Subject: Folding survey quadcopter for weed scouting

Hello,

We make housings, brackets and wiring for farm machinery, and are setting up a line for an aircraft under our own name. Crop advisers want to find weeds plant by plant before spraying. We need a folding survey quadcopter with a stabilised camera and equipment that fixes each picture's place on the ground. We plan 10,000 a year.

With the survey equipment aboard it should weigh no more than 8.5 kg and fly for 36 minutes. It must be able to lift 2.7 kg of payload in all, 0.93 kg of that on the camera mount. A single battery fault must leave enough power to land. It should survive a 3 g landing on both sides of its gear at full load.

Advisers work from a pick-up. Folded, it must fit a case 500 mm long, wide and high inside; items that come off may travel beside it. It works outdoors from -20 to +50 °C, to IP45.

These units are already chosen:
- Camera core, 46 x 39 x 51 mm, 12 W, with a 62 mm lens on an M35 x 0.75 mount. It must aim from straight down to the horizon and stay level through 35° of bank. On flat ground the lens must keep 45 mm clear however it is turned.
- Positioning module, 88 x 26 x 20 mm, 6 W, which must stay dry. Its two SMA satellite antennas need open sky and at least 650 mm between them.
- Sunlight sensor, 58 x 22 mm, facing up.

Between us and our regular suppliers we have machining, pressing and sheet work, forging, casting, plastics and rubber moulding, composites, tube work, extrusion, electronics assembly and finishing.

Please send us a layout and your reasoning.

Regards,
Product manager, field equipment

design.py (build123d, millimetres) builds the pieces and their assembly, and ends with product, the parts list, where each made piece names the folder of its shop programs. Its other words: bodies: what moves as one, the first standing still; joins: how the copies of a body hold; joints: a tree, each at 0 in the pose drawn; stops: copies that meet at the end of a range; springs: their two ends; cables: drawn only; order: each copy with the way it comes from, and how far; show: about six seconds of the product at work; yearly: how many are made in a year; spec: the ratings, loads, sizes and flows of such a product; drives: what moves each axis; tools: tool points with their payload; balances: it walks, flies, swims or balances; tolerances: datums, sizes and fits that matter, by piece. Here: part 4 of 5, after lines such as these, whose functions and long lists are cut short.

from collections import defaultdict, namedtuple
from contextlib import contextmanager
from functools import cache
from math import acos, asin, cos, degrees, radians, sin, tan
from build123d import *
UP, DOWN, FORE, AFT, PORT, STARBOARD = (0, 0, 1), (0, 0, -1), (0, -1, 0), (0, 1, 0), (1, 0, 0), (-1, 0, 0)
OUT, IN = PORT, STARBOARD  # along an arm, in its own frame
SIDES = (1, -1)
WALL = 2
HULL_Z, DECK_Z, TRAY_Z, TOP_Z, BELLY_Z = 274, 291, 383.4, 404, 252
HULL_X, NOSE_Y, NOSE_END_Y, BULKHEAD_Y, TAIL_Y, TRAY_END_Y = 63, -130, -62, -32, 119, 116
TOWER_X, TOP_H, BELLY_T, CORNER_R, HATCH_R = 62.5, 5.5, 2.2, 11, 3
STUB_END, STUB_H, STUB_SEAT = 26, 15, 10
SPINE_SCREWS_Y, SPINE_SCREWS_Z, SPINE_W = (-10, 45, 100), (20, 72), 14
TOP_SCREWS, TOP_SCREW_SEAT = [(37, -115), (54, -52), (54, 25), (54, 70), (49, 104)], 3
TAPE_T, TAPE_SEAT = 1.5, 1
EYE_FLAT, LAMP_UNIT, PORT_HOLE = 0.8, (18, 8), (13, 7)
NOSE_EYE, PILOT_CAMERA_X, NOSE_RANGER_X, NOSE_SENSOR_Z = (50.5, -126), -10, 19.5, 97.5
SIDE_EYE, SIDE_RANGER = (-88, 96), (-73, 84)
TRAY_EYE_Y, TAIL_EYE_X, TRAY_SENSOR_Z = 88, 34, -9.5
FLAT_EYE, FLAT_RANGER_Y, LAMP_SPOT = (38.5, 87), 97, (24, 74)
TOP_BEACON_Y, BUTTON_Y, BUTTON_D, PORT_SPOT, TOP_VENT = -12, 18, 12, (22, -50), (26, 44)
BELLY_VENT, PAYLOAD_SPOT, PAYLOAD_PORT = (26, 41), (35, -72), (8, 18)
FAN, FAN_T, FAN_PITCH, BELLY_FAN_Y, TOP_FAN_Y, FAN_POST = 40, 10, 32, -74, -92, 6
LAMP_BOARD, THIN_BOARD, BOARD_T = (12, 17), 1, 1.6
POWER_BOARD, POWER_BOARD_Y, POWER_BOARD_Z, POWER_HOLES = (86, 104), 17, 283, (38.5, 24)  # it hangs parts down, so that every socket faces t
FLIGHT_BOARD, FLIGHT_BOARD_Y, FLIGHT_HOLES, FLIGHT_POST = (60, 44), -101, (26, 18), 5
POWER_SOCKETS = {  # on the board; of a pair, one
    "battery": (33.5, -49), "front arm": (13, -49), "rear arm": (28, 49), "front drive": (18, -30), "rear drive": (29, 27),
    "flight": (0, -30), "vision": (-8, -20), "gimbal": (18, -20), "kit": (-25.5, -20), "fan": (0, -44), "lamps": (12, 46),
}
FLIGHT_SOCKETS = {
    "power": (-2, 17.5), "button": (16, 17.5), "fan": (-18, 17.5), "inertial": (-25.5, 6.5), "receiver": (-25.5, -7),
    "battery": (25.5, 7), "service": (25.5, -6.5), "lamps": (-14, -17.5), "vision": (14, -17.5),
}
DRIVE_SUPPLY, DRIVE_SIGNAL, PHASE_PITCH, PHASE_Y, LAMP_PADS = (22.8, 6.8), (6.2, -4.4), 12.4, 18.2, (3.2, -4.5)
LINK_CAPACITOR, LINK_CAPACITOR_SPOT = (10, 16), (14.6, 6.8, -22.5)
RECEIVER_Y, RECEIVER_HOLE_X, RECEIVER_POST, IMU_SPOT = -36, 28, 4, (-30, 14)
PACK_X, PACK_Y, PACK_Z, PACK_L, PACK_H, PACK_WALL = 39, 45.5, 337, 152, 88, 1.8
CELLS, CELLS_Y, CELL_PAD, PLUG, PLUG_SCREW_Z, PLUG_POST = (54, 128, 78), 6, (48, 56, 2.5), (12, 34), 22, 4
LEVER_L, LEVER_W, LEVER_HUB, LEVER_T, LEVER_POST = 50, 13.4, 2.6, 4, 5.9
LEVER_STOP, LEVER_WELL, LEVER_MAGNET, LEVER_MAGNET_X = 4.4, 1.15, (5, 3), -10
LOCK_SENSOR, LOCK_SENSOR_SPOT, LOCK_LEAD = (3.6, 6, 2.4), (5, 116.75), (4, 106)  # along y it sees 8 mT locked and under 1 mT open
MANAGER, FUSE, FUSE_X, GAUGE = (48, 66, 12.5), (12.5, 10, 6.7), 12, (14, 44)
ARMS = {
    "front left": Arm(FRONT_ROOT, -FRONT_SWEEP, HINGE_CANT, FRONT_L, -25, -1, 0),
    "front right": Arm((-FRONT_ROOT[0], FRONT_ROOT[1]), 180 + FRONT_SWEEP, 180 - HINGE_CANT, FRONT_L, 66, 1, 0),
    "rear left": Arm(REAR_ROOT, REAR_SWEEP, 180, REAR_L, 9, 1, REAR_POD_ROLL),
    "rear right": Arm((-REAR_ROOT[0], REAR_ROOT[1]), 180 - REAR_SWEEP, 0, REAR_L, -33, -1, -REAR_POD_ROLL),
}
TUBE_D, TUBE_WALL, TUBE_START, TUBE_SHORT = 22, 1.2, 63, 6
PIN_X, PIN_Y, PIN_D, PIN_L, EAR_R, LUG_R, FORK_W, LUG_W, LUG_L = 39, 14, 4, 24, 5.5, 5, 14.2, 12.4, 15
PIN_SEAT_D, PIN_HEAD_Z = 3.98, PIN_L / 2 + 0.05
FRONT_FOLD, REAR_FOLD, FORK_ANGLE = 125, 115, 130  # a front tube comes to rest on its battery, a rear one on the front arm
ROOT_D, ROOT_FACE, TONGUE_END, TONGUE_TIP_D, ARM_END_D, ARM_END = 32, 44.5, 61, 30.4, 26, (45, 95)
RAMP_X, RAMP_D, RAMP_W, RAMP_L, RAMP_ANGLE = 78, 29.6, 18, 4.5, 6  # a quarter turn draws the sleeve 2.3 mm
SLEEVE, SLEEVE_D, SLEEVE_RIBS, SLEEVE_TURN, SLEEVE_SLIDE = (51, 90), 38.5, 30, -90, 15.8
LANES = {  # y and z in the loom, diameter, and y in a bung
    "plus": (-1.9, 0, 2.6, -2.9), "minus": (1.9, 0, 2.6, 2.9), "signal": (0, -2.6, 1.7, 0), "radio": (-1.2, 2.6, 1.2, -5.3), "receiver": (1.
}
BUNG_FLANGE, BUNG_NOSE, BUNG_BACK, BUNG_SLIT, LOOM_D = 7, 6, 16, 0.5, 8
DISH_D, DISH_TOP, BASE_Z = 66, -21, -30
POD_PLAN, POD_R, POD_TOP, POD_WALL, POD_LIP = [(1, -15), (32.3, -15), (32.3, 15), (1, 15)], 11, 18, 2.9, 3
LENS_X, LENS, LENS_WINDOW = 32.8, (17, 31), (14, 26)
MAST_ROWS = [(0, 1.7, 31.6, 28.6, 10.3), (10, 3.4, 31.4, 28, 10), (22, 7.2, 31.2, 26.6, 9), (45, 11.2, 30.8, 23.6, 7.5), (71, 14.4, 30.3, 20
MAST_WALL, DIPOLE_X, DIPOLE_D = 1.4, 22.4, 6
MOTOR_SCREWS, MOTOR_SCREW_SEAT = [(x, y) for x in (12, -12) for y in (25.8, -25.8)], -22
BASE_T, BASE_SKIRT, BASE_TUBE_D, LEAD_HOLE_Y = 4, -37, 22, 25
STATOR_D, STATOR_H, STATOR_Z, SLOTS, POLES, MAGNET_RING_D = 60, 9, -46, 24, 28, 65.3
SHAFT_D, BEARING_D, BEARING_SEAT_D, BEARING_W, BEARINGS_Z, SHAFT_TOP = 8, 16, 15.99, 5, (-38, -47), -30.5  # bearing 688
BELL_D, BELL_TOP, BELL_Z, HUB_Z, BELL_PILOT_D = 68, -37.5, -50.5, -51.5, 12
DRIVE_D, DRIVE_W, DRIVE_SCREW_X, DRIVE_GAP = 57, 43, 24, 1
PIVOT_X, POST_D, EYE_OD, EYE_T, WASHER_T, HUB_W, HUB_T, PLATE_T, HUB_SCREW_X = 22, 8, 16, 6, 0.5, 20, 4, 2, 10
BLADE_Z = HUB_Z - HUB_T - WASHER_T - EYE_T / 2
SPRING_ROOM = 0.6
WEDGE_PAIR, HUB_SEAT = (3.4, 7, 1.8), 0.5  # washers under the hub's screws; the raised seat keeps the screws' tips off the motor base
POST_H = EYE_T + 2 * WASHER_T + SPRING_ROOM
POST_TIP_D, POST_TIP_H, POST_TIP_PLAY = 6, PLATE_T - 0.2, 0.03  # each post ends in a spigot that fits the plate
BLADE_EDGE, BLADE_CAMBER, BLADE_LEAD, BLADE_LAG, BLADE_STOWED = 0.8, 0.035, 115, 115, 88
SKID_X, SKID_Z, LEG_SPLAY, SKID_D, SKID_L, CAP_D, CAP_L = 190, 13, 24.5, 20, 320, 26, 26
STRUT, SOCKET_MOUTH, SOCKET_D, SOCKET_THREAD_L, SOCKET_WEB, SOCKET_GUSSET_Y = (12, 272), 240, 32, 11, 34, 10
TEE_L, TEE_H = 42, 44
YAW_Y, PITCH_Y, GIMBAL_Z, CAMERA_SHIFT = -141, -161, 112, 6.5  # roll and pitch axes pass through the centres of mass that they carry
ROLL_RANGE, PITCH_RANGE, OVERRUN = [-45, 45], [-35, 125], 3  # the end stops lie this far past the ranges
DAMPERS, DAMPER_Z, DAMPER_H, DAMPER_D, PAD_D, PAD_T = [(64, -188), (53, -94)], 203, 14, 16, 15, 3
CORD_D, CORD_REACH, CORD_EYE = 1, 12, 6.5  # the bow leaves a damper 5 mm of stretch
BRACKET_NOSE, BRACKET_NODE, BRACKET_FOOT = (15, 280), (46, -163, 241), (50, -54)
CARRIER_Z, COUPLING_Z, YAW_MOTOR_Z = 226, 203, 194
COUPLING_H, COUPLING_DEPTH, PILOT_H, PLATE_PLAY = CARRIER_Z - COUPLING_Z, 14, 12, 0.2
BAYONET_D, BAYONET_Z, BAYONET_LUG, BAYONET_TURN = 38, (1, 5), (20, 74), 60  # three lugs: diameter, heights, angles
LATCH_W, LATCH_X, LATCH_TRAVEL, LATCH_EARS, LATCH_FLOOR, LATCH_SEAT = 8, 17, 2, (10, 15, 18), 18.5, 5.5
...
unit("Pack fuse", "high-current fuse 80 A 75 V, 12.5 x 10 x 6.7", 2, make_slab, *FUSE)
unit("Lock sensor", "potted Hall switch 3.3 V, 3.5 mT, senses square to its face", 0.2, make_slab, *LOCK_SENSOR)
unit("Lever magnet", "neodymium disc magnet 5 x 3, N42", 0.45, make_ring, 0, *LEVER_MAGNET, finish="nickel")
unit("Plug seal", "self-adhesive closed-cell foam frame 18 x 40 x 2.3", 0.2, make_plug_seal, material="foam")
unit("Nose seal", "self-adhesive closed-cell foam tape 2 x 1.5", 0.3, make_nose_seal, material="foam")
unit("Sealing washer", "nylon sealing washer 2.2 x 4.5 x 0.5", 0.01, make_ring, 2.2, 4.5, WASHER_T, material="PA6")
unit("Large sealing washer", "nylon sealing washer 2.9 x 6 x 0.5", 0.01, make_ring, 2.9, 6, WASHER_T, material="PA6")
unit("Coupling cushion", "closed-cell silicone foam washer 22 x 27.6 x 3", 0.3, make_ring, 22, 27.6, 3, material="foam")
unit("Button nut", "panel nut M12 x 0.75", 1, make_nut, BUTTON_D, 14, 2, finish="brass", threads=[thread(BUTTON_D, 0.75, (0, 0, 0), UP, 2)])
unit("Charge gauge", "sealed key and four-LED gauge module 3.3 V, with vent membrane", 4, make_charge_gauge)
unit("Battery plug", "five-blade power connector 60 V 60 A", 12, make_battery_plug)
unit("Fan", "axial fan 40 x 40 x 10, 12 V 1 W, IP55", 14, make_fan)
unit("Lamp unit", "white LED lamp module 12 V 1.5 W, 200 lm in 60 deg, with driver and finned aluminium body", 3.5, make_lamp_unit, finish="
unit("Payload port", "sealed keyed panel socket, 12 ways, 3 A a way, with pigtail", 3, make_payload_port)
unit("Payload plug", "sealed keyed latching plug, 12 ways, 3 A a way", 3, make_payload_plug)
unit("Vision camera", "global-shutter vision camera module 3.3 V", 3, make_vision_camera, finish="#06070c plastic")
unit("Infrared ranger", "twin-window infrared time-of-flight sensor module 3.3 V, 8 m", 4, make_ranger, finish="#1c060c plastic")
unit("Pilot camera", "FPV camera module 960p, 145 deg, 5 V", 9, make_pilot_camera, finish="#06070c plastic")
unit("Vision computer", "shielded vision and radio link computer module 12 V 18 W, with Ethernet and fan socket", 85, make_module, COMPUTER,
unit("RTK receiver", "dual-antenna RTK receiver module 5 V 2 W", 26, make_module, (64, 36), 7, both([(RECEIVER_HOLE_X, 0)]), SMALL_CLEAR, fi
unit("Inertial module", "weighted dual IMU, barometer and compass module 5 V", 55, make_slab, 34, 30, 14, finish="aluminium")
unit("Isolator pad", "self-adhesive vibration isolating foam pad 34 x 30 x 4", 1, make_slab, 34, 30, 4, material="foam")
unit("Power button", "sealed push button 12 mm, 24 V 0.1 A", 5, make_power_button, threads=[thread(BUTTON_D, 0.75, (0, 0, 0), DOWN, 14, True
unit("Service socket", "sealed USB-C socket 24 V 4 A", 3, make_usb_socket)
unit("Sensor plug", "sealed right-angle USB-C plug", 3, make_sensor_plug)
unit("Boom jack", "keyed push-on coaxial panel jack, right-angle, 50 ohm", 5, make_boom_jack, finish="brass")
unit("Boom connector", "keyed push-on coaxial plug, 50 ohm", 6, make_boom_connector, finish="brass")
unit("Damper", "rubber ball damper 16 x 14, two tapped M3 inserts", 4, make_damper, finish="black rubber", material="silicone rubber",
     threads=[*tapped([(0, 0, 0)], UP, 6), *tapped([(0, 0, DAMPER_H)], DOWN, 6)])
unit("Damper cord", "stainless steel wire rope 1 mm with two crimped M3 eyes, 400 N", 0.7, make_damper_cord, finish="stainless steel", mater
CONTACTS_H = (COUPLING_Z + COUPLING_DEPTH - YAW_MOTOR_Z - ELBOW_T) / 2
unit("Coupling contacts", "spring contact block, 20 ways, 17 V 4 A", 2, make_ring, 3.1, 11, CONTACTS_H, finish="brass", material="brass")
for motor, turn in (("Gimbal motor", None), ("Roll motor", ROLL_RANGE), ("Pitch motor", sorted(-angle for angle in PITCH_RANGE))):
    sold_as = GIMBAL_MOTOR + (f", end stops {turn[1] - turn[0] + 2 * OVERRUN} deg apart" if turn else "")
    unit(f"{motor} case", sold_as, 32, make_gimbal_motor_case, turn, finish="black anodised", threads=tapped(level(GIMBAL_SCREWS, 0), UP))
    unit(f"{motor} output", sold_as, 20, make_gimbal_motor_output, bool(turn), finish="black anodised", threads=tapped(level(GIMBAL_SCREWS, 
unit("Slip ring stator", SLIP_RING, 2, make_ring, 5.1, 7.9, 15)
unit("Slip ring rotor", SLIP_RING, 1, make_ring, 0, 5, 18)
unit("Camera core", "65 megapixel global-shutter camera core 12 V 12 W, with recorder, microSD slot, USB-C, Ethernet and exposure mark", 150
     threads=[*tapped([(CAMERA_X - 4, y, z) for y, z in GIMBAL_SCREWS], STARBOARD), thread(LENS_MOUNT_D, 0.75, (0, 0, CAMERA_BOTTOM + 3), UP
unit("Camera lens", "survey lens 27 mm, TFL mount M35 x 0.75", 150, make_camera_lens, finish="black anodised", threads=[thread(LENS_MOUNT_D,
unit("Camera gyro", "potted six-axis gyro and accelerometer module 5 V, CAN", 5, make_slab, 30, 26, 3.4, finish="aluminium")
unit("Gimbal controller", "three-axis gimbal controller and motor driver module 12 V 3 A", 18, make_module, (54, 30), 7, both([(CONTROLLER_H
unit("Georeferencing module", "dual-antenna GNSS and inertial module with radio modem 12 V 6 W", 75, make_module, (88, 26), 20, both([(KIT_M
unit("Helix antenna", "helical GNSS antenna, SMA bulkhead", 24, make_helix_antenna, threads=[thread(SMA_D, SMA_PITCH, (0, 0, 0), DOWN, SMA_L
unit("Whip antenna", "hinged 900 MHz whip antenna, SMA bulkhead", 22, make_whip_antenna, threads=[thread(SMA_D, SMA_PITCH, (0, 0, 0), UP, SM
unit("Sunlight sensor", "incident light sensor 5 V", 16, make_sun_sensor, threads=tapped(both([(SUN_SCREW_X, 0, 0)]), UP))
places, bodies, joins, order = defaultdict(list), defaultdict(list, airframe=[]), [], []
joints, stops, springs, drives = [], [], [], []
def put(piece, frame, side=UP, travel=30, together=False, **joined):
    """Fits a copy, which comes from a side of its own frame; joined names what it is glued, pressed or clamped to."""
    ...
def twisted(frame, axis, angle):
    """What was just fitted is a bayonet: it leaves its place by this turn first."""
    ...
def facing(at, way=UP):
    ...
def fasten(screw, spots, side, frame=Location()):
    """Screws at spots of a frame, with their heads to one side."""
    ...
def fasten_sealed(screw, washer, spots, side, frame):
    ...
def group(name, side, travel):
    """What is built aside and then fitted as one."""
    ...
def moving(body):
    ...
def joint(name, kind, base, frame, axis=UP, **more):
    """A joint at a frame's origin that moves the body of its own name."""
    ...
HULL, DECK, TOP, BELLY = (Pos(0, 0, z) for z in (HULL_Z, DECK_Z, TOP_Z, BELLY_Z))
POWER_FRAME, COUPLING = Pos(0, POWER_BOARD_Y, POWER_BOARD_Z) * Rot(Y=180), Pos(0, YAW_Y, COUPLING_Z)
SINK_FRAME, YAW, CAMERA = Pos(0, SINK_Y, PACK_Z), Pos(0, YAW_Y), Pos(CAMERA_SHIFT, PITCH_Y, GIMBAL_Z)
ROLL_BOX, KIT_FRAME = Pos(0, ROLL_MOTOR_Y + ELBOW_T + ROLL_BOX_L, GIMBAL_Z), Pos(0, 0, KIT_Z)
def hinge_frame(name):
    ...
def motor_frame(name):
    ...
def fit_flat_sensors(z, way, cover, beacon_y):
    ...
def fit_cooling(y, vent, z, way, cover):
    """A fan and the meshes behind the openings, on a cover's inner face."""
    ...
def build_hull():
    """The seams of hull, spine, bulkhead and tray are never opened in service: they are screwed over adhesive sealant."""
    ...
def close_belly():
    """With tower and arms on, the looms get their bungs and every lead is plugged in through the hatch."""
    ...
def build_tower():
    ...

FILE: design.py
def build_top():
    floor, ceiling, roof = TRAY_Z + WALL, TOP_Z + TOP_H - WALL, TOP_Z + TOP_H
    tray = put("Top tray", TOP, glue=["Bulkhead-1", "Spine-1"])
    fasten(LARGE, [(0, y, floor) for y in SPINE_SCREWS_Y], UP)
    for side in SIDES:
        put("Vision camera", TOP * facing((side * (TOWER_X - WALL - 0.3), TRAY_EYE_Y, TRAY_SENSOR_Z), (side, 0, 0)), DOWN, 12, glue=tray)
        put("Vision camera", TOP * facing((side * TAIL_EYE_X, TRAY_END_Y - WALL - 0.3, TRAY_SENSOR_Z), AFT), DOWN, 12, glue=tray)
    put("Infrared ranger", TOP * facing((0, TRAY_END_Y - WALL - 0.3, TRAY_SENSOR_Z), AFT), DOWN, 12, glue=tray)
    put("RTK receiver", Pos(0, RECEIVER_Y, floor + RECEIVER_POST))
    fasten(SHORT, both([(RECEIVER_HOLE_X, RECEIVER_Y, floor + RECEIVER_POST + 2)]), UP)
    isolator = put("Isolator pad", Pos(*IMU_SPOT, floor), glue=tray)
    put("Inertial module", Pos(*IMU_SPOT, floor + 4), glue=isolator)
    with group("top", UP, 40):
        cover = put("Top cover", TOP)
        fit_flat_sensors(ceiling, UP, cover, TOP_BEACON_Y)
        fit_cooling(TOP_FAN_Y, TOP_VENT, ceiling, DOWN, cover)
        put("Top gasket", TOP * Pos(0, 0, TAPE_SEAT - TAPE_T), DOWN, glue=cover)
        put("Power button", Pos(0, BUTTON_Y, roof))
        put("Button nut", Pos(0, BUTTON_Y, ceiling - 2), DOWN)
        sockets = [put("Service socket", Pos(x, y, ceiling), DOWN, glue=cover) for x, y in both([PORT_SPOT])]
        put("Sensor plug", Pos(*PORT_SPOT, roof), press=sockets[0])  # plugged in
        put("Port plug", Pos(-PORT_SPOT[0], PORT_SPOT[1], roof), press=cover)
    fasten_sealed(SMALL, "Sealing washer", level(both(TOP_SCREWS), TOP_SCREW_SEAT), UP, TOP)
    bridge = Pos(0, BRIDGE_Y, roof)
    with group("sunlight sensor", UP, 20):
        put("Sensor bridge", bridge)
        put("Sunlight sensor", bridge * Pos(0, 0, BRIDGE_H + BRIDGE_T))
        fasten(M3X6, both([(SUN_SCREW_X, 0, BRIDGE_H)]), DOWN, bridge)
    fasten(SHORT, both([(BRIDGE_SCREW_X, 0, BRIDGE_T)]), UP, bridge)


def build_motor(name, frame, spin):
    arm, rotor = f"{name} arm", f"{name} rotor"
    base = put("Motor base", frame)
    put("Motor cable bush", frame * Pos(0, LEAD_HOLE_Y, BASE_Z - BASE_T), DOWN, press=base)
    inner = []
    for z, side in zip(BEARINGS_Z, (UP, DOWN)):
        put("Bearing outer ring", frame * Pos(0, 0, z), side, press=base)
        with moving(rotor):
            inner.append(put("Bearing inner ring", frame * Pos(0, 0, z), together=True))
    stator = put("Motor stator", frame * Pos(0, 0, STATOR_Z), DOWN, glue=base)
    with moving(rotor):
        with group(f"{name} bell", heading(frame, DOWN), 30):
            bell = put("Motor bell", spin)
            shaft = put("Motor shaft", spin, DOWN, press=bell, glue=inner)  # medium-strength anaerobic retaining compound, cured under the spring's preload
            magnets = put("Motor magnet ring", spin * Pos(0, 0, STATOR_Z - 0.5), glue=bell)
        put("Bearing spring", spin * Pos(0, 0, BEARINGS_Z[0] + BEARING_W))
        put("Shaft circlip", spin * Pos(0, 0, BEARINGS_Z[0] + BEARING_W + SPRING_ROOM), snap=shaft)
    put("Thermal pad", frame * Pos(0, 0, BASE_Z), glue=base)
    put("Motor drive board", frame * Pos(0, 0, BASE_Z + DRIVE_GAP))
    fasten(M3X6, both([(DRIVE_SCREW_X, 0, BASE_Z + DRIVE_GAP + BOARD_T)]), UP, frame)
    joint(rotor, "hinge", arm, frame * Pos(0, 0, BEARINGS_Z[0]), (0, 0, ARMS[name].hand))
    drives.append({"joint": rotor, "by": [stator, magnets], "rated": 0.7, "peak": 1.4, "speed": 30000})


def unlocked(name):
    """What is done before an arm folds: boom out, sleeve off, blades together and turned clear of the other arms."""
    rotor = -ARMS[name].hand * (ARMS[name].rotor + 90) + (12 if name.startswith("front") else 0)
    hand, blades = name.split()[1], {f"{name} rotor": rotor, f"{name} blade 1": BLADE_STOWED, f"{name} blade 2": -BLADE_STOWED}
    return {f"{hand} boom screw": 360 * THUMB_TURNS, f"{hand} boom": BOOM_OUT, f"{name} sleeve.turn": SLEEVE_TURN, f"{name} sleeve.slide": SLEEVE_SLIDE, **blades}


def build_arm(name):
    arm, sleeve, end = f"{name} arm", f"{name} sleeve", name.split()[0].title()
    hinge, frame = hinge_frame(name), motor_frame(name)
    root, pin = f"Hinge root-{list(ARMS).index(name) + 1}", hinge * Pos(PIN_X, PIN_Y)
    with moving(arm), group(arm, heading(hinge, OUT), 40):
        fitting = put("Arm end", hinge)
        for side in SIDES:
            put("Hinge bush", pin * facing((0, 0, side * LUG_W / 2), (0, 0, side)), press=fitting)  # sold oversize, drawn as fitted
        with moving(sleeve):
            lock = put("Lock sleeve", hinge * facing((SLEEVE[0], 0, 0), OUT), travel=50)
            twisted(hinge, OUT, SLEEVE_TURN)
        tube = put(f"{name.capitalize()} arm tube", hinge * facing((TUBE_START, 0, 0), OUT), travel=40, glue=fitting)
        collar = put("Sleeve stop", hinge * facing((ARM_END[1], 0, 0), OUT), travel=ARMS[name].length - ARM_END[1], glue=[tube, fitting])
        put("Harness bung", HULL * stub_frames()[name] * facing((ARMS[name].length - BUNG_BACK, 0, 0), OUT), travel=BUNG_BACK, press=tube)
        pod = put("Motor pod", frame, heading(POD_COLLAR, UP), 45, glue=tube)
        for at, way in collar_screws():
            fasten(M3X6, [at], way, frame)
        put("Link capacitor", frame * Pos(LINK_CAPACITOR_SPOT), DOWN, glue=pod)
        with group(f"{name} motor", heading(frame, DOWN), 20):
            build_motor(name, frame, frame * Rot(Z=ARMS[name].rotor))
        fasten(M3X12, level(MOTOR_SCREWS, MOTOR_SCREW_SEAT), UP, frame)
        with group(f"{name} lamp", heading(frame, OUT), 15):
            lens = put(f"{end} arm lens", frame * facing((LENS_X, 0, 0), OUT), glue=pod)
            put("Lamp board", frame * facing((LENS_X - 2 - THIN_BOARD, 0, 0), OUT), DOWN, glue=lens)
        top = frame * Pos(0, 0, POD_TOP)
        if end == "Front":
            with group(f"{name} antenna", heading(frame, UP), 15):
                cover = put("Antenna cover", top, glue=pod)
                put("Link antenna", top * Pos(DIPOLE_X, 0, MAST_ROWS[-1][0] - MAST_WALL - 58), DOWN, 75, glue=cover)
        else:
            neck = put("Antenna neck", top, glue=pod)
            put("RTK antenna", top * DOME_SEAT * Pos(0, 0, 0.5), glue=neck)
            put("Antenna dome", top * DOME_SEAT, travel=40, glue=neck)
    put("Hinge pin", pin * Pos(0, 0, PIN_HEAD_Z), press=root)
    fasten(M3X6, [(0, 0, -PIN_HEAD_Z)], DOWN, pin)
    front = name.replace("rear", "front")
    fold, first = (FRONT_FOLD, unlocked(name)) if name == front else (REAR_FOLD, {**unlocked(name), **unlocked(front), f"{front} arm": FRONT_FOLD})
    joint(arm, "hinge", "airframe", pin, range=[0, fold], after=first, holds_by=[lock, root])  # holds it spread; folded, the bushes' 1 N m do
    joint(sleeve, "turn-slide", arm, hinge * Pos(RAMP_X, 0), OUT, range={"turn": [SLEEVE_TURN, 0], "slide": [0, SLEEVE_SLIDE]},
          after={f"{sleeve}.turn": SLEEVE_TURN}, holds_by=[lock, fitting])
    stops.append({"joint": arm, "at": 0, "between": [fitting, root]})
    stops.append({"joint": f"{sleeve}.slide", "at": SLEEVE_SLIDE, "between": [lock, collar]})


def build_propeller(name):
    spin, rotor, hand = motor_frame(name) * Rot(Z=ARMS[name].rotor), f"{name} rotor", ARMS[name].hand
    with moving(rotor), group(f"{name} propeller", heading(spin, DOWN), 20):
        put("Propeller hub", spin * Pos(0, 0, HUB_Z), DOWN)
        fasten("Wedge washers", both([(HUB_SCREW_X, 0, HUB_Z - HUB_T - HUB_SEAT)]), DOWN, spin)
        fasten("Screw M3x10", both([(HUB_SCREW_X, 0, HUB_Z - HUB_T - HUB_SEAT - WEDGE_PAIR[2])]), DOWN, spin)
        for k in (1, 2):
            pivot = spin * Rot(Z=180 * (k - 1)) * Pos(PIVOT_X, 0, BLADE_Z)
            put("Blade washer", pivot * Pos(0, 0, EYE_T / 2), DOWN)
            with moving(f"{name} blade {k}"):
                wing = put("Propeller blade CCW" if hand > 0 else "Propeller blade CW", pivot, DOWN)
                washer = put("Blade washer", pivot * Pos(0, 0, -EYE_T / 2 - WASHER_T), DOWN)
            spring = put("Blade spring", pivot * Pos(0, 0, -EYE_T / 2 - WASHER_T - SPRING_ROOM), DOWN)
            joint(f"{name} blade {k}", "hinge", rotor, pivot, range=sorted([-hand * BLADE_LAG, hand * BLADE_LEAD]), holds_by=[spring, washer],
                  after={rotor: -hand * (ARMS[name].rotor + 180 * (k - 1))})
        plate = spin * Pos(0, 0, HUB_Z - HUB_T - POST_H - PLATE_T)
        put("Hub plate", plate, DOWN)
        fasten(M4X8, both([(PIVOT_X, 0, 0)]), DOWN, plate)


def build_leg(side, name):
    """Tee and ferrule are bonded in a jig that holds the skid square to the ferrule's keys."""
    frame = leg_frame(side)
    mouth = frame * Pos(0, 0, SOCKET_MOUTH)
    with group(f"{name} leg", heading(frame, DOWN), 45):
        tee = put("Skid tee", frame)
        skid = put("Skid tube", frame * facing((0, -SKID_L / 2, 0), AFT), travel=SKID_L / 2 + TEE_L, glue=tee)
        for way in SIDES:
            put("Skid cap", frame * facing((0, way * SKID_L / 2, 0), (0, way, 0)), press=skid)
        tube = put("Leg strut", frame * Pos(0, 0, STRUT[0]), travel=40, glue=tee)
        put("Leg collar", mouth, travel=50)
        put("Leg ferrule", mouth, travel=55, glue=tube)
    return tube


def fit_gimbal_motor(motor, name, base, frame, turn, axis):
    with moving(base):
        case = put(f"{motor} case", frame, UP, 15)
    with moving(name):
        output = put(f"{motor} output", frame, together=True)
    joint(name, "hinge", base, Pos(frame.position), axis, range=turn)
    drives.append({"joint": name, "by": [case, output], "rated": 0.12, "peak": 0.3, "speed": 90})
    if turn[1] - turn[0] < 360:
        stops.extend({"joint": name, "at": end - way * OVERRUN, "between": [output, case]} for end, way in zip(turn, SIDES))
    return output


def fit_elbow(piece, frame, reach):
    with group(piece.lower(), heading(frame, UP), 30):
        arm = put(piece, frame)
        for at, way in (((reach[0], 0, 0), DOWN), ((0, 0, reach[1]), IN)):
            put("Elbow cable bush", frame * facing(at, way), press=arm)


def fit_camera_shell(frame):
    shell = put("Camera shell", frame)
    put("Camera mesh", frame * facing((CAMERA_X - WALL, 0, CAMERA_SLOTS_Z[1]), STARBOARD), glue=shell)
    put("Port plug", frame * facing((CAMERA_X, 0, CAMERA_PORT_Z), PORT), press=shell)
    return shell


def build_gimbal_mount():
    seat = COUPLING * facing((LATCH_SEAT, 0, (LATCH_FLOOR + COUPLING_H) / 2), PORT)
    with group("gimbal mount", (0, -0.6, -0.8), 30):
        socket = put("Gimbal socket", COUPLING)
        with moving("release button"):
            button = put("Release button", COUPLING)
        spring = put("Release spring", seat, AFT)
        put("Damper carrier", YAW * Pos(0, 0, CARRIER_Z))
        fasten(M3X8, level(GIMBAL_SCREWS, CARRIER_Z + PAD_T), UP, YAW)
        put("Coupling contacts", COUPLING * Pos(0, 0, COUPLING_DEPTH - CONTACTS_H), DOWN, glue=socket)
        put("Coupling cushion", COUPLING * facing((0, 0, COUPLING_DEPTH), DOWN), glue=socket)  # seals the contacts, and keeps the claws seated
        put("Mount cable bush", COUPLING * Pos(0, 0, COUPLING_DEPTH), press=socket)
        for at in level(both(DAMPERS), DAMPER_Z):
            put("Damper", Pos(at))
        put("Gimbal bracket", Pos(0, 0, DAMPER_Z + DAMPER_H))
        for x, y in both(DAMPERS):
            put("Damper cord", Pos(x, y, DAMPER_Z - PAD_T) * Rot(Z=0 if x > 0 else 180), PORT)
        fasten(M3X8, level(both(DAMPERS), DAMPER_Z - PAD_T - CORD_D), DOWN)
        fasten(M3X8, level(both(DAMPERS), DAMPER_Z + DAMPER_H + PAD_T + CORD_D), UP)
    fasten(LARGE_LONG, level(both([BRACKET_FOOT]), BELLY_Z - BELLY_T - PAD_T - 2), DOWN)
    fasten(LARGE, upright(both([BRACKET_NOSE]), NOSE_Y - PAD_T), FORE)
    joint("release button", "slide", "airframe", seat, DOWN, range=[0, LATCH_TRAVEL])
    stops.extend({"joint": "release button", "at": end, "between": [button, socket]} for end in (0, LATCH_TRAVEL))
    springs.append({"copy": spring, "from": ["airframe", spot(seat, 0, 0, 0)], "to": ["release button", spot(seat, 0, 0, LATCH_SPRING_L)]})


def build_gimbal():
    """Built aside; it is pushed straight onto its socket with the ring open, and the ring is then turned until the button springs out."""
    yaw, roll, pitch = "gimbal yaw", "gimbal roll", "gimbal pitch"
    under = YAW_MOTOR_Z - GIMBAL_MOTOR_H - ELBOW_T
    roll_motor, pitch_motor = facing((0, ROLL_MOTOR_Y, GIMBAL_Z), FORE), facing((-ROLL_ARM[0], PITCH_Y, GIMBAL_Z), PORT)
    with moving("gimbal"), group("gimbal", DOWN, 25):
        plate = put("Gimbal plate", COUPLING)
        put("Yaw cable bush", YAW * Pos(YAW_LEAD_X, 0, YAW_MOTOR_Z), press=plate)
        with moving("twist ring"):
            ring = put("Twist ring", COUPLING, DOWN)
        output = fit_gimbal_motor("Gimbal motor", yaw, "gimbal", YAW * facing((0, 0, YAW_MOTOR_Z), DOWN), [-320, 320], UP)
        fasten(M3X8, level(GIMBAL_SCREWS, YAW_MOTOR_Z + ELBOW_T), UP, YAW)
        put("Slip ring stator", YAW * Pos(0, 0, YAW_MOTOR_Z - 11), travel=35, glue=plate)
        with moving(yaw):
            spindle = put("Slip ring rotor", YAW * Pos(0, 0, YAW_MOTOR_Z - 15), together=True)
            put("Slip ring bush", YAW * Pos(0, 0, YAW_MOTOR_Z - 15), DOWN, press=[spindle, output])  # turns the spindle, and gives where it is off centre
        put("Coupling contacts", YAW * Pos(0, 0, YAW_MOTOR_Z + ELBOW_T), glue=plate)
        with moving(yaw):
            fit_elbow("Yaw arm", Plane((0, ROLL_MOTOR_Y, under), FORE, DOWN).location, YAW_ARM)
            fasten(M3X8, level(GIMBAL_SCREWS, under), DOWN, YAW)
            fit_gimbal_motor("Roll motor", roll, yaw, roll_motor, ROLL_RANGE, FORE)
            housing = put("Roll housing", ROLL_BOX, AFT)
            put("Housing cable bush", ROLL_BOX * facing(*upright([ROLL_BOX_INLET], -ROLL_BOX_L), AFT), press=housing)
            fasten(M3X12, upright(GIMBAL_SCREWS, 4 - ROLL_BOX_L), AFT, ROLL_BOX)
            put("Gimbal controller", ROLL_BOX * facing((0, CONTROLLER_Y, CONTROLLER_Z), AFT))
            fasten(SHORT, both([(CONTROLLER_HOLE_X, CONTROLLER_Y + 2, CONTROLLER_Z)]), AFT, ROLL_BOX)
            put("Roll cover", ROLL_BOX, AFT)
            fasten(SHORT, upright(both(ROLL_BOX_SCREWS), WALL), AFT, ROLL_BOX)
        with moving(roll):
            fit_elbow("Roll arm", Plane((-ROLL_ARM[0], PITCH_Y + ROLL_ARM[1], GIMBAL_Z), PORT, FORE).location, ROLL_ARM)
            fasten(M3X8, level(GIMBAL_SCREWS, GIMBAL_MOTOR_H + ELBOW_T), UP, roll_motor)
            fit_gimbal_motor("Pitch motor", pitch, roll, pitch_motor, PITCH_RANGE, STARBOARD)
            fasten(M3X8, level(GIMBAL_SCREWS, -ELBOW_T), DOWN, pitch_motor)
        with moving(pitch):
            halves = [CAMERA * Rot(Z=180), CAMERA]
            with group("camera side", PORT, 30):
                fit_camera_shell(halves[0])
            fasten(M3X8, level(GIMBAL_SCREWS, GIMBAL_MOTOR_H + 4), UP, pitch_motor)
            with group("camera", PORT, 35):
                shell = fit_camera_shell(CAMERA)
                put("Blanking plug", CAMERA * facing((CAMERA_X, 0, 0), PORT), press=shell)
                core = put("Camera core", CAMERA, STARBOARD)
                put("Camera gyro", CAMERA * Pos(0, 0, CAMERA_BOTTOM + 3 + CORE_H), STARBOARD, 45, glue=core)
                fasten(M3X8, [(CAMERA_X, y, z) for y, z in GIMBAL_SCREWS], PORT, CAMERA)
            for half in halves:
                fasten(SMALL, [(3, y, z) for y, z in CAMERA_SCREWS], PORT, half)
            put("Camera lens", CAMERA * Pos(0, 0, CAMERA_BOTTOM + 3), DOWN)
    joint("gimbal", "slide", "airframe", COUPLING, DOWN, range=[0, PILOT_H + 3], comes_out=True, holds_by=[ring, "Gimbal socket-1"],
          after={"release button": LATCH_TRAVEL, "twist ring": BAYONET_TURN})
    joint("twist ring", "hinge", "gimbal", COUPLING, DOWN, range=[0, BAYONET_TURN], after={"release button": LATCH_TRAVEL}, holds_by=["Release button-1", ring])
    stops.extend({"joint": "twist ring", "at": end, "between": [ring, "Gimbal socket-1"]} for end in (0, BAYONET_TURN))


def build_kit(struts):
    with group("kit frame", AFT, 30):
        put("Kit frame", KIT_FRAME, clamp=struts)
        whip = KIT_FRAME * Pos(WHIP_X, BOOM_Y, -KIT[1] / 2)
        put("Whip antenna", whip, DOWN)
        put("Antenna nut", whip * Pos(0, 0, WALL + 0.08), travel=SMA_L + 1)
        put("Grommet", KIT_FRAME * Pos(0, BOOM_Y, KIT[1] / 2), AFT)
        for side in SIDES:
            put("Boom jack", boom_frame(side), (0, side, 0))
        cover = put("Kit rear cover", KIT_FRAME, AFT)
        for at in boom_clamps(BOOM_Y + KIT_REAR - INSERT[1]):
            put("Thumb screw insert", KIT_FRAME * facing(at, AFT), press=cover)
        fasten(LARGE_LONG, upright(both(KIT_REAR_SCREWS), BOOM_Y + KIT_SEAT), AFT, KIT_FRAME)
    with group("kit front", FORE, 22):
        put("Kit front cover", KIT_FRAME, clamp=struts)
        put("Georeferencing module", KIT_FRAME * facing((0, KIT_MODULE_Y, 0), AFT))
        fasten(SHORT, both([(KIT_MODULE_X, KIT_MODULE_Y + 2, 0)]), AFT, KIT_FRAME)
    fasten(LARGE_LONG, upright(both(KIT_CLAMP_SCREWS), -CLAMP_GAP - KIT_SEAT), FORE, KIT_FRAME)


def build_boom(side, name):
    frame, boom = boom_frame(side), f"{name} boom"
    rim = frame * Pos(0, 0, BOOM_L) * HEAD_BOOM.inverse()
    with moving(boom), group(boom, heading(frame, UP), 45):
        tube = put("Boom tube", frame)
        put("Boom connector", frame, DOWN, glue=tube)
        put("Boom head", rim, AFT, glue=tube)
        put("Helix antenna", rim * Pos(0, 0, WALL))
        put("Antenna nut", rim * Pos(0, 0, -2.08), DOWN, SMA_L + 1)
        put("Boom lid", rim, FORE)
        fasten(SMALL, upright(HEAD_SCREWS, -HEAD_SEAT), FORE, rim)
    seat, screw = KIT_FRAME * facing(boom_clamps(BOOM_Y + BOOM_D / 2 - 1 + 12)[SIDES.index(side)], AFT), f"{boom} screw"
    with moving(screw):
        clamp = put("Thumb screw", seat)  # its tip passes the tube's cross hole, and bears on the connector
    joint(screw, "screw", "airframe", seat, pitch=0.7, range=[0, 360 * 17], comes_out=True)
    joint(boom, "slide", "airframe", frame, range=[0, BOOM_OUT], comes_out=True, after={screw: 360 * THUMB_TURNS}, holds_by=[clamp, tube])


def build_battery(side, name):
    frame, pack = Pos(side * PACK_X, PACK_Y, PACK_Z), f"{name} battery"
    with moving(pack), group(pack, AFT, PACK_L + 10):
        shell = put("Battery shell", frame)
        cushion = put("Cell side pad", frame * facing((CELLS[0] / 2, CELLS_Y, 0), PORT), DOWN, glue=shell)
        cells = put("Battery cells", frame * Pos(0, CELLS_Y, -CELLS[2] / 2), STARBOARD, glue=cushion)
        put("Cell side pad", frame * facing((-CELLS[0] / 2, CELLS_Y, 0), STARBOARD), glue=cells)
        for way in SIDES:
            put("Cell edge pad", frame * facing((0, CELLS_Y, way * CELLS[2] / 2), (0, 0, way)), STARBOARD, 55, glue=cells)
        put("Cell pad", frame * facing((0, CELLS_Y - CELLS[1] / 2, 0), FORE), STARBOARD, 55, glue=cells)
        manager = put("Battery manager", frame * facing((0, -PACK_L / 2, 0), AFT), STARBOARD, 55, glue=shell)
        put("Pack fuse", frame * Pos(FUSE_X, CELLS_Y - CELLS[1] / 2 - CELL_PAD[2] - FUSE[1] / 2, MANAGER[1] / 2), STARBOARD, 55, solder=manager)
        put("Charge gauge", frame * facing((0, PACK_L / 2 - 0.2, 0), AFT), STARBOARD, glue=shell)
        lid = put("Battery shell", frame * Rot(Y=180), PORT, 35, weld=shell)
    joint(pack, "slide", "airframe", frame, AFT, range=[0, PACK_L + 10], comes_out=True, after={"battery lever": 90},
          holds_by=["Battery lever-1", lid if side > 0 else shell])
    stops.append({"joint": pack, "at": 0, "between": [shell, "Bulkhead-1"]})


def build_lever():
    frame, top = Plane((0, TAIL_Y, PACK_Z), STARBOARD, AFT).location, LEVER_HUB + LEVER_T
    with moving("battery lever"), group("lever", AFT, 30):
        lever = put("Battery lever", frame)
        put("Lever magnet", frame * Pos(LEVER_MAGNET_X, 0, LEVER_HUB), DOWN, glue=lever)
    spring = put("Lever spring", frame * Pos(0, 0, top - LEVER_WELL - 0.2))
    put("Lever washer", frame * Pos(0, 0, top + 0.5))
    fasten(LARGE_LONG, [(0, 0, top + 1.5)], UP, frame)
    joint("battery lever", "hinge", "airframe", frame, DOWN, range=[0, 90], holds_by=[spring, lever])
    stops.extend({"joint": "battery lever", "at": angle, "between": [lever, "Spine-1"]} for angle in (0, 90))


HANDS = list(zip(SIDES, ("left", "right")))
build_hull()
build_tower()
build_top()
for arm_name in ARMS:
    build_arm(arm_name)
close_belly()
build_kit([build_leg(*hand) for hand in HANDS])
build_gimbal_mount()
build_gimbal()
for arm_name in ARMS:
    build_propeller(arm_name)
for hand in HANDS:
    build_boom(*hand)
    build_battery(*hand)
build_lever()


# ---------------------------------------------------------------- Cables

cables = []  # a lead of many ways between boards is a flat ribbon, given by its thickness; the mating plugs are left out
RED, WHITE, RIBBON, COAX = "#b01e1e plastic", "#d8d8d4 plastic", "#b8792a plastic", "#8a8d92 plastic"
BEND = 4.2  # bend radius in diameters
COIL_R, COIL_PITCH = 5.6, 48


def run(points, frame=Location(), body="airframe"):
    return [(body, Vector(spot(frame, *at))) for at in points]


def lead(d, way, finish="black rubber"):
    """A cable along a way of corners, each rounded as far as its legs allow."""
    legs = [b - a for (_, a), (_, b) in zip(way, way[1:])]
    wanted = [0, *[max(BEND * d * tan(radians(a.get_angle(b) / 2)), 0.5) for a, b in zip(legs, legs[1:])], 0]
    shares = [min(1, (leg.length - 0.3) / (a + b or 1)) for leg, a, b in zip(legs, wanted, wanted[1:])]
    through = [(*way[0], legs[0])]
    for k, (body, corner) in enumerate(way[1:-1]):
        reach = wanted[k + 1] * min(shares[k:k + 2])
        through += [(body, corner + leg.normalized() * reach * side, leg) for leg, side in zip(legs[k:k + 2], (-1, 1))]
    through.append((*way[-1], legs[-1]))
    cables.append({"d": d, "finish": finish, "through": [[body, tuple(at), tuple(leg.normalized())] for body, at, leg in through]})


def sided(side, points):
    return [(side * x, y, z) for x, y, z in points]


def power_spot(name):
    """x and y in the aircraft of a socket of the power board; of a pair, the port one."""
    x, y, _ = spot(POWER_FRAME, *POWER_SOCKETS[name], 0)
    return abs(x) if name.endswith(("battery", "arm", "drive")) else x, y


def power_socket(name, z, shift=0):
    """The way down from a socket of the power board to a height."""
    x, y = power_spot(name)
    return [(x + shift, y, POWER_BOARD_Z - BOARD_T - 3), (x + shift, y, z)]


def flight_socket(name, z, shift=0):
    """The way down from a height into a socket of the flight board."""
    x, y = FLIGHT_SOCKETS[name]
    return [(x + shift, y + FLIGHT_BOARD_Y, z), (x + shift, y + FLIGHT_BOARD_Y, DECK_Z + FLIGHT_POST + BOARD_T + 3)]

def wire_arm(name):
    """Supply, throttle and antenna leads are one loom, in a braided sleeve through the hinge; the 20 mm that folding takes lie in a loose coil in the tube."""
    end, hand = name.split()
    side, arm, stub, frame = 1 if hand == "left" else -1, f"{name} arm", HULL * stub_frames()[name], motor_frame(name)
    board, (plug_x, plug_y), way = BASE_Z + DRIVE_GAP + BOARD_T, power_spot(f"{end} arm"), 1 if end == "rear" else -1
    start, bung, plug_z = ARM_END[1] - 25, ARMS[name].length - BUNG_BACK, POWER_BOARD_Z - BOARD_T - 2.6

    def harness(lane, in_hull, in_pod, finish):
        y, z, d, row = LANES[lane]
        coil = [(x, y + COIL_R * cos(radians(90 * k)), z + COIL_R * sin(radians(90 * k))) for k, x in enumerate(range(start + 12, bung - 30, COIL_PITCH // 4))]
        root = run([(-24, row, 0), (2, row, 0), (18, y, z), (STUB_END, y, z)], stub)
        tube = run([(start, y, z), *coil, (bung - 20, y, z), (bung - 4, row, 0), (bung + 15, row, 0)], stub, arm)
        lead(d, run(sided(side, in_hull)) + root + tube + run(in_pod, frame, arm), finish)

    lead(LOOM_D, run([(18, 0, 0), (STUB_END, 0, 0)], stub) + run([(start - 8, 0, 0), (start, 0, 0)], stub, arm), "black fabric")
    x0, y0, z0 = LINK_CAPACITOR_SPOT
    for pole, lane, finish in ((-1, "plus", RED), (1, "minus", "black rubber")):
        x, pad_at = plug_x + 2.5 * pole * side * way, (DRIVE_SUPPLY[0], pole * DRIVE_SUPPLY[1])
        harness(lane, [(x, plug_y - 11 * way, plug_z), (x, plug_y + 14 * way, plug_z)], [(*pad_at, 0), (*pad_at, board)], finish)
        leg = [(x0, y0 + 2.5 * pole, z0), (x0, y0 + 2.5 * pole, board + 2.5), (pad_at[0] - 1.5, pad_at[1], board + 2.5), (pad_at[0] - 1.5, pad_at[1], board)]
        lead(0.8, run(leg, frame, arm), finish)
    to_hinge = [(22, -50, 272), (24, -80, 273)] if end == "front" else [(27, 76, 270)]
    harness("signal", power_socket(f"{end} drive", 267) + to_hinge, [(*DRIVE_SIGNAL, -1), (*DRIVE_SIGNAL, board + 3)], WHITE)
    lamp = LENS_X - 2 - THIN_BOARD
    lead(1.4, run([(DRIVE_SIGNAL[0], -6.4, board + 3), (DRIVE_SIGNAL[0] + 1, -6.4, -12), (20, -2, LAMP_PADS[1]), (lamp, 0, LAMP_PADS[1])], frame, arm))
    radio = [(14, -68, 312.5), (14, -68, 285)] if end == "front" else [(12, -68, 312.5), (12, -68, 278), (13, -36, 258), (13, 56, 258), (16, 76, 272)]
    harness("radio", radio, [(DIPOLE_X, 0, 6), (DIPOLE_X, 0, POD_TOP + 11.6)] if end == "front" else [(21, 0, 6), (21, 0, POD_TOP + 16)], COAX)
    if end == "rear":
        receiver = [(23.5, -48, 394), (38, -50, 394), (44, -68, 392), (48, -62, 366), (48, -60, 274), (46, -20, 270), (46, 50, 270), (22, 76, 270)]
        harness("receiver", receiver, [(23, 1.5, 6), (23, 1.5, POD_TOP + 16)], COAX)
    for k in (-1, 0, 1):  # the winding's own enamelled ends
        tail = [(k * PHASE_PITCH, PHASE_Y - 1, board + 0.6), (1.5 * k, LEAD_HOLE_Y, board + 1.6), (1.5 * k, LEAD_HOLE_Y, STATOR_Z + STATOR_H + 1.8)]
        lead(1.2, run(tail, frame, arm), "copper")


def wire_hull():
    back, (x, y), z = BULKHEAD_Y - WALL - PLUG_POST - 3, power_spot("battery"), POWER_BOARD_Z - BOARD_T - 4
    for side in SIDES:
        for pole, finish in ((side, RED), (-side, "black rubber")):
            start, end = PACK_X + 2.6 * pole, x + 3.6 * pole
            lead(3.6, run(sided(side, [(start, back, 326), (start, -56, 326), (end, -57, z), (end, y + 15, z)])), finish)
        lead(1.2, run(sided(side, [(45, -39, 330), (52, -42, 330), (52, -72, 322)]) + flight_socket("battery", 316 + side * 2)), WHITE)
        lead(1, run(sided(side, [(*FLAT_EYE, 259), (*FLAT_EYE, 266), (34, 62, 266), (8, 52, 260), (8, -36, 260), (8, -68, 280), (8, -68, 312.5)])), RIBBON)
    lead(1, run([(0, FLAT_RANGER_Y, 258), (0, FLAT_RANGER_Y, 268), (5, 60, 268), (5, 44, 260), (5, -36, 260), (5, -68, 280), (5, -68, 312.5)]), RIBBON)
    for k in (-1, 0, 1):
        x, y = k * LAMP_SPOT[0], LAMP_SPOT[1]
        lead(1.2, run([*power_socket("lamps", 270, 2.5 * k), (x, y, 269), (x, y, BELLY_Z + 1.6 + LAMP_UNIT[1])]))
    lead(1.2, run([*power_socket("fan", 264), (0, BELLY_FAN_Y + FAN / 2 - 0.2, 264)]))
    lead(1, run([*power_socket("flight", 268), (-3, -40, 268), (-2, -68, 279), (-2, -71, 308), *flight_socket("power", 308)]), RIBBON)
    lead(1, run([*power_socket("vision", 263), (16, -36, 263), (18, -68, 280), (18, -68, 312.5)]), RIBBON)
    lead(1.2, run([(19.8, -45, PACK_Z), (27, -45, PACK_Z), (30, -52, 352), (43, -56, 352), (43, -68, 344), (29.5, -68, 344)]))  # the heat sink's fan
    (x, y), inside, outside = PAYLOAD_SPOT, BELLY_Z + 5, BELLY_Z - BELLY_T - 6
    for side, name in zip(SIDES, ("kit", "gimbal")):
        lead(1.4, run([*power_socket(name, 262), (side * 40, -24, 257), (side * 28, -44, 262), (side * x, y, 268), (side * x, y, inside)]), RIBBON)
    lead(4.5, run([(-x, y, outside), (-x, y, 225), (-22, -104, 230), (-6, -121, 244), (0, YAW_Y, 247), (0, YAW_Y, COUPLING_Z + COUPLING_DEPTH)]))
    lead(3.4, run([(x, y, outside), (x, y, 230), (12, -14, 224), (0, BOOM_Y, 236), (0, BOOM_Y, KIT_Z), (0, 11, KIT_Z)]))


def wire_tower():
    z, ceiling, floor = DECK_Z + NOSE_SENSOR_Z, TOP_Z + TOP_H - WALL, TRAY_Z + WALL + 2

    def lane(x, start):
        """Along the tray's floor, under the receiver."""
        return [(x, start, floor), (x, -68, floor)]

    for side in SIDES:
        for way in (
            [(NOSE_EYE[0], -117, z), (NOSE_EYE[0] - 1, -108, z - 1), (24, -84, 356), (24, -74, 356)],
            [(53.2, SIDE_EYE[0], 387), (44, SIDE_EYE[0], 387), (27, -68, 375), (27, -68, 361.5)],
            [(54.2, SIDE_RANGER[0], 375), (42, SIDE_RANGER[0], 375), (40, -68, 350), (29.5, -68, 350)],
            [(53.2, TRAY_EYE_Y, 394.5), (46, TRAY_EYE_Y, 394.5), *lane(9, 60), (9, -68, 361.5)],
            [(TAIL_EYE_X, 106.7, 394.5), (TAIL_EYE_X, 100, 394.5), *lane(6, 72), (6, -68, 361.5)],
            [(*FLAT_EYE, ceiling - 7), (*FLAT_EYE, 391), *lane(7.5, 66), (7.5, -68, 361.5)],
        ):
            lead(1, run(sided(side, way)), RIBBON)
        lead(1.4, run(sided(side, [(PORT_SPOT[0], PORT_SPOT[1] - 6, 402), (PORT_SPOT[0], -68, 402), (PORT_SPOT[0], -68, 361.5)])))
    lead(1, run([(PILOT_CAMERA_X, -120, z), (PILOT_CAMERA_X, -112, z), (-10, -84, 356), (-10, -74, 356)]), RIBBON)
    lead(1, run([(NOSE_RANGER_X, -122, z), (NOSE_RANGER_X, -112, z), (10, -84, 356), (10, -74, 356)]), RIBBON)
    lead(1, run([(4.5, 107.7, 394.5), (4.5, 96, 394.5), *lane(4.5, 80), (4.5, -68, 361.5)]), RIBBON)
    lead(1, run([(-4.5, FLAT_RANGER_Y, ceiling - 6), *lane(-4.5, FLAT_RANGER_Y - 4), (-4.5, -68, 361.5)]), RIBBON)
    for k, (x, y) in zip((1, 0, -1), (LAMP_SPOT, (0, TOP_BEACON_Y), (-LAMP_SPOT[0], LAMP_SPOT[1]))):
        lead(1.2, run([(x, y, ceiling - 1.6 - LAMP_UNIT[1]), (x, y, 391), *lane(11 * k, y - 26 if k else y - 6), (11 * k - 6, -90, 372), *flight_socket("lamps", 330, -2.5 * k)]))
    lead(1.2, run([(2, BUTTON_Y, 395.5), (2, BUTTON_Y, 389), *lane(16, 4), (16, -80, 376), *flight_socket("button", 320)]), WHITE)
    lock = [(LOCK_SENSOR_SPOT[0], LOCK_SENSOR_SPOT[1] - LOCK_SENSOR[2], PACK_Z), (*LOCK_LEAD, PACK_Z), (*LOCK_LEAD, 391), (14, 90, 390)]
    lead(1.2, run([*lock, *lane(14, 70), (14, -80, 376), *flight_socket("button", 320, -1.5)]), WHITE)
    lead(1.2, run([(-20, -1, 394), (-20, -6, 394), *lane(-20, -14), (-28, -84, 376), *flight_socket("inertial", 320)]), WHITE)
    lead(1.2, run([(-14, -52.5, 394), (-16, -67, 393), (-32, -88, 372), *flight_socket("receiver", 320)]), WHITE)
    lead(1.2, run([(14, -74, 320), *flight_socket("vision", 320)]), WHITE)
    lead(1.2, run([(-19.8, TOP_FAN_Y, 398), (-32, TOP_FAN_Y, 398), (-32, -92, 350), *flight_socket("fan", 320)]))
    roof = TOP_Z + TOP_H
    lead(1.6, run([(0, BRIDGE_Y, roof + BRIDGE_H + BRIDGE_T), (0, BRIDGE_Y, roof + 3), (PORT_SPOT[0], -68, roof + 3), (PORT_SPOT[0], PORT_SPOT[1] - 6, roof + 3)]))


def wire_gimbal():
    """Bundles of fine PTFE wire and micro-coax."""
    yaw, roll, pitch = "gimbal yaw", "gimbal roll", "gimbal pitch"
    lead(2.6, run([(0, 0, COUPLING_Z), (0, 0, YAW_MOTOR_Z + 3.5)], YAW, "gimbal"))
    lead(1.2, run([(5.5, 0, 205), (YAW_LEAD_X, 0, 205), (YAW_LEAD_X, 0, YAW_MOTOR_Z)], YAW, "gimbal"))
    x, z = ROLL_BOX_INLET
    into_housing = run([(x, -44, z), (x, -9, z), (x, -9, CONTROLLER_Z + 13.5)], ROLL_BOX, yaw)
    under_arm = [(0, YAW_Y, 177.3), (0, YAW_Y, 164), (0, -122, 170.4), (0, -106, 170.4)]  # bonded to the yaw arm, clear of the camera's swing
    lead(3, run([(0, YAW_Y, YAW_MOTOR_Z - 15), *under_arm], body=yaw) + into_housing)
    x, z = ROLL_BOX_OUTLET
    loop = [(x, -6, z), (x, 9, z), (-28, 26, -18), (-30, 15, -36), (-28, -7, -39), (-26, -25, -32), (-25, -36, -20), (-14, -36, -11.3)]
    lead(2, run(loop, ROLL_BOX, yaw))
    axis, (x, y) = Pos(0, PITCH_Y, GIMBAL_Z), ROLL_ARM
    inner = y - 3
    for z, d, beyond in (
        (1.2, 1.4, run([(20 - x, inner, 1.2), (5 - x, y - 16, 1.2), (5 - x, GIMBAL_MOTOR_D / 2, 1.2)], axis, roll)),
        (-1, 1.8, run([(22 - x, inner, -1), (8 - x, y - 14, 10), (5 - x, y - 24, 18), (-10 - x, y - 30, 18), (-11 - x, 12, 0), (-11 - x, 0, 0), (-x, 0, 0)], axis, roll)
         + run([(-22, 0, 0)], CAMERA, pitch)),
    ):
        lead(d, run([(0, CONTROLLER_Y, z), (0, -ROLL_BOX_L - 2, z)], ROLL_BOX, yaw) + run([(0, inner, z)], axis, roll) + beyond)
    top = CAMERA_BOTTOM + 3 + CORE_H
    lead(0.4, run([(-15, 0, top + 2), (-19, 0, top + 2), (-19, 0, top)], CAMERA, pitch), RIBBON)  # the gyro shares the camera's lead


def wire_kit():
    lead(1.6, run([(WHIP_X, BOOM_Y, KIT_Z - KIT[1] / 2 + SMA_L), (WHIP_X, BOOM_Y, 202), (-20, BOOM_Y, 202), (-20, 11, 202)]), COAX)
    for side, name in HANDS:
        frame, boom = boom_frame(side), f"{name} boom"
        head = frame * Pos(0, 0, BOOM_L) * HEAD_BOOM.inverse()
        lead(1.6, run([(0, -side * JACK_D / 2, -4.2), (0, -side * 18, -4.2)], frame) + run(sided(side, [(54, 6, 197), (35.5, 6, 197)])), COAX)
        lead(1.6, run([(0, 0, JACK_L + 4), (0, 0, BOOM_L + 12)], frame, boom) + run([(-14, 0, -18), (0, 0, -18), (0, 0, -SMA_L)], head, boom), COAX)


def wire_battery(side, name):
    frame, pack = Pos(side * PACK_X, PACK_Y, PACK_Z), f"{name} battery"
    front, back, over = CELLS_Y - CELLS[1] / 2, CELLS_Y + CELLS[1] / 2 + 3, CELLS[2] / 2 + 1.2
    for z, finish in ((36, RED), (-31, "black rubber")):  # the cell stack's two tabs; the plus one goes to the fuse
        lead(3, run([(FUSE_X, front, z), (FUSE_X, front - CELL_PAD[2], z)], frame, pack), finish)
    lead(1, run([(-FUSE_X, front, 31), (-FUSE_X, front - CELL_PAD[2], 31)], frame, pack), RIBBON)  # cell taps, thermistor and heater
    lead(0.6, run([(4, back, 22), (21, back - 1.5, 32), (21, back - 1.5, over), (21, front - 8, over), (21, front - 8, MANAGER[1] / 2)], frame, pack), RIBBON)  # gauge


for arm_name in ARMS:
    wire_arm(arm_name)
for hand in HANDS:
    wire_battery(*hand)
wire_hull()
wire_tower()
wire_gimbal()
wire_kit()


def copies(piece):
    shape = makers[piece]()
    return [place * shape for place in places[piece]]


def survey(turns, seconds, **gimbal):
    move = {**{f"{name} rotor": 360 * turns for name in ARMS}, **{f"gimbal {axis}": angle for axis, angle in gimbal.items()}}
    return {"move": move, "seconds": seconds, "steady": True}


if __name__ == "__main__":
    assembly = Compound(children=[
        *copies("Lower hull"),  # Lower hull
        *copies("Upper hull"),  # Upper hull
        *copies("Belly cover"),  # Belly cover
        *copies("Service hatch"),  # Service hatch
        *copies("Nose cover"),  # Nose cover
        *copies("Bulkhead"),  # Bulkhead
        *copies("Spine"),  # Spine
        *copies("Top tray"),  # Top tray
        *copies("Top cover"),  # Top cover
        *copies("Belly gasket"),  # Belly gasket
        *copies("Top gasket"),  # Top gasket
        *copies("Port plug"),  # Port plug
        *copies("Lamp lens"),  # Lamp lens
        *copies("Heat sink"),  # Heat sink
        *copies("Nut plate"),  # Nut plate
        *copies("Battery shell"),  # Battery shell
        *copies("Battery lever"),  # Battery lever
        *copies("Power board"),  # Power board
        *copies("Flight control board"),  # Flight control board
        *copies("Motor drive board"),  # Motor drive board
        *copies("Lamp board"),  # Lamp board
        *copies("Hinge root"),  # Hinge root
        *copies("Arm end"),  # Arm end
        *copies("Lock sleeve"),  # Lock sleeve
        *copies("Harness bung"),  # Harness bung
        *copies("Motor pod"),  # Motor pod
        *copies("Front arm lens"),  # Front arm lens
        *copies("Rear arm lens"),  # Rear arm lens
        *copies("Antenna cover"),  # Antenna cover
        *copies("Antenna neck"),  # Antenna neck
        *copies("Antenna dome"),  # Antenna dome
        *copies("Motor base"),  # Motor base
        *copies("Motor bell"),  # Motor bell
        *copies("Motor shaft"),  # Motor shaft
        *copies("Propeller hub"),  # Propeller hub
        *copies("Hub plate"),  # Hub plate
        *copies("Propeller blade CCW"),  # Propeller blade CCW
        *copies("Propeller blade CW"),  # Propeller blade CW
        *copies("Leg socket"),  # Leg socket
        *copies("Leg ferrule"),  # Leg ferrule
        *copies("Leg collar"),  # Leg collar
        *copies("Skid tee"),  # Skid tee
        *copies("Skid cap"),  # Skid cap
        *copies("Gimbal bracket"),  # Gimbal bracket
        *copies("Damper carrier"),  # Damper carrier
        *copies("Gimbal socket"),  # Gimbal socket
        *copies("Release button"),  # Release button
        *copies("Gimbal plate"),  # Gimbal plate
        *copies("Twist ring"),  # Twist ring
        *copies("Yaw arm"),  # Yaw arm
        *copies("Roll arm"),  # Roll arm
        *copies("Roll housing"),  # Roll housing
        *copies("Roll cover"),  # Roll cover
        *copies("Camera shell"),  # Camera shell
        *copies("Kit front cover"),  # Kit front cover
        *copies("Kit frame"),  # Kit frame
        *copies("Kit rear cover"),  # Kit rear cover
        *copies("Boom head"),  # Boom head
        *copies("Boom lid"),  # Boom lid
        *copies("Sensor bridge"),  # Sensor bridge
        *copies("Tapping screw 2.2x6.5"),  # Tapping screw 2.2x6.5
        *copies("Tapping screw 2.2x9.5"),  # Tapping screw 2.2x9.5
        *copies("Tapping screw 2.2x19"),  # Tapping screw 2.2x19
        *copies("Tapping screw 2.9x9.5"),  # Tapping screw 2.9x9.5
        *copies("Tapping screw 2.9x13"),  # Tapping screw 2.9x13
        *copies("Screw M3x6, thread lock"),  # Screw M3x6, thread lock
        *copies("Screw M3x8, thread lock"),  # Screw M3x8, thread lock
        *copies("Screw M3x12, thread lock"),  # Screw M3x12, thread lock
        *copies("Screw M3x16, thread lock"),  # Screw M3x16, thread lock
        *copies("Screw M4x8, thread lock"),  # Screw M4x8, thread lock
        *copies("Screw M4x16, thread lock"),  # Screw M4x16, thread lock
        *copies("Screw M3x10"),  # Screw M3x10
        *copies("Wedge washers"),  # Wedge washers
        *copies("Hinge pin"),  # Hinge pin
        *copies("Bearing outer ring"),  # Bearing outer ring
        *copies("Bearing inner ring"),  # Bearing inner ring
        *copies("Lever spring"),  # Lever spring
        *copies("Release spring"),  # Release spring
        *copies("Blade spring"),  # Blade spring
        *copies("Lever washer"),  # Lever washer
        *copies("Bearing spring"),  # Bearing spring
        *copies("Shaft circlip"),  # Shaft circlip
        *copies("Hinge bush"),  # Hinge bush
        *copies("Blade washer"),  # Blade washer
        *copies("Sleeve stop"),  # Sleeve stop
        *copies("Thumb screw"),  # Thumb screw
        *copies("Thumb screw insert"),  # Thumb screw insert
        *copies("Antenna nut"),  # Antenna nut
        *copies("Grommet"),  # Grommet
        *copies("Hinge cable bush"),  # Hinge cable bush
        *copies("Motor cable bush"),  # Motor cable bush
        *copies("Mount cable bush"),  # Mount cable bush
        *copies("Yaw cable bush"),  # Yaw cable bush
        *copies("Slip ring bush"),  # Slip ring bush
        *copies("Housing cable bush"),  # Housing cable bush
        *copies("Blanking plug"),  # Blanking plug
        *copies("Elbow cable bush"),  # Elbow cable bush
        *copies("Louvre mesh"),  # Louvre mesh
        *copies("Exhaust mesh"),  # Exhaust mesh
        *copies("Fan mesh"),  # Fan mesh
        *copies("Camera mesh"),  # Camera mesh
        *copies("Front left arm tube"),  # Front left arm tube
        *copies("Front right arm tube"),  # Front right arm tube
        *copies("Rear left arm tube"),  # Rear left arm tube
        *copies("Rear right arm tube"),  # Rear right arm tube
        *copies("Leg strut"),  # Leg strut
        *copies("Skid tube"),  # Skid tube
        *copies("Boom tube"),  # Boom tube
        *copies("Motor stator"),  # Motor stator
        *copies("Motor magnet ring"),  # Motor magnet ring
        *copies("Thermal pad"),  # Thermal pad
        *copies("Link capacitor"),  # Link capacitor
        *copies("Link antenna"),  # Link antenna
        *copies("RTK antenna"),  # RTK antenna
        *copies("Battery cells"),  # Battery cells
        *copies("Cell pad"),  # Cell pad
        *copies("Cell side pad"),  # Cell side pad
        *copies("Cell edge pad"),  # Cell edge pad
        *copies("Battery manager"),  # Battery manager
        *copies("Pack fuse"),  # Pack fuse
        *copies("Lock sensor"),  # Lock sensor
        *copies("Lever magnet"),  # Lever magnet
        *copies("Plug seal"),  # Plug seal
        *copies("Nose seal"),  # Nose seal
        *copies("Sealing washer"),  # Sealing washer
        *copies("Large sealing washer"),  # Large sealing washer
        *copies("Coupling cushion"),  # Coupling cushion
        *copies("Button nut"),  # Button nut
        *copies("Charge gauge"),  # Charge gauge
        *copies("Battery plug"),  # Battery plug
        *copies("Fan"),  # Fan
        *copies("Lamp unit"),  # Lamp unit
        *copies("Payload port"),  # Payload port
        *copies("Payload plug"),  # Payload plug
        *copies("Vision camera"),  # Vision camera
        *copies("Infrared ranger"),  # Infrared ranger
        *copies("Pilot camera"),  # Pilot camera
        *copies("Vision computer"),  # Vision computer
        *copies("RTK receiver"),  # RTK receiver
        *copies("Inertial module"),  # Inertial module
        *copies("Isolator pad"),  # Isolator pad
        *copies("Power button"),  # Power button
        *copies("Service socket"),  # Service socket
        *copies("Sensor plug"),  # Sensor plug
        *copies("Boom jack"),  # Boom jack
        *copies("Boom connector"),  # Boom connector
        *copies("Damper"),  # Damper
        *copies("Damper cord"),  # Damper cord
        *copies("Coupling contacts"),  # Coupling contacts
        *copies("Gimbal motor case"),  # Gimbal motor case
        *copies("Gimbal motor output"),  # Gimbal motor output
        *copies("Roll motor case"),  # Roll motor case
        *copies("Roll motor output"),  # Roll motor output
        *copies("Pitch motor case"),  # Pitch motor case
        *copies("Pitch motor output"),  # Pitch motor output
        *copies("Slip ring stator"),  # Slip ring stator
        *copies("Slip ring rotor"),  # Slip ring rotor
        *copies("Camera core"),  # Camera core
        *copies("Camera lens"),  # Camera lens
        *copies("Camera gyro"),  # Camera gyro
        *copies("Gimbal controller"),  # Gimbal controller
        *copies("Georeferencing module"),  # Georeferencing module
        *copies("Helix antenna"),  # Helix antenna
        *copies("Whip antenna"),  # Whip antenna
        *copies("Sunlight sensor"),  # Sunlight sensor
    ])

product = {
    "name": "Agricultural survey quadcopter drone",
    "yearly": 10000,
    "pieces": pieces,
    "bodies": bodies,
    "joins": joins,
    "joints": sorted(joints, key=lambda j: list(bodies).index(j["moves"])),
    "stops": stops,
    "springs": springs,
    "drives": drives,
    "tools": [{"on": "Gimbal socket-1", "at": [0, YAW_Y, COUPLING_Z], "payload_kg": 0.93}],  # of the 2.7 kg that the whole aircraft carries
    "balances": True,
    "tolerances": {  # the plate takes the blades' pull only when the spigots' play is used up
        "Propeller hub": {"features": [{"at": [side * PIVOT_X, 0, -HUB_T - POST_H - POST_TIP_H / 2], "d": POST_TIP_D - POST_TIP_PLAY, "size": "h8",
                                        "position": POST_TIP_PLAY} for side in SIDES]},
        "Hub plate": {"features": [{"at": [side * PIVOT_X, 0, PLATE_T / 2], "size": "H8", "position": POST_TIP_PLAY} for side in SIDES]},
    },
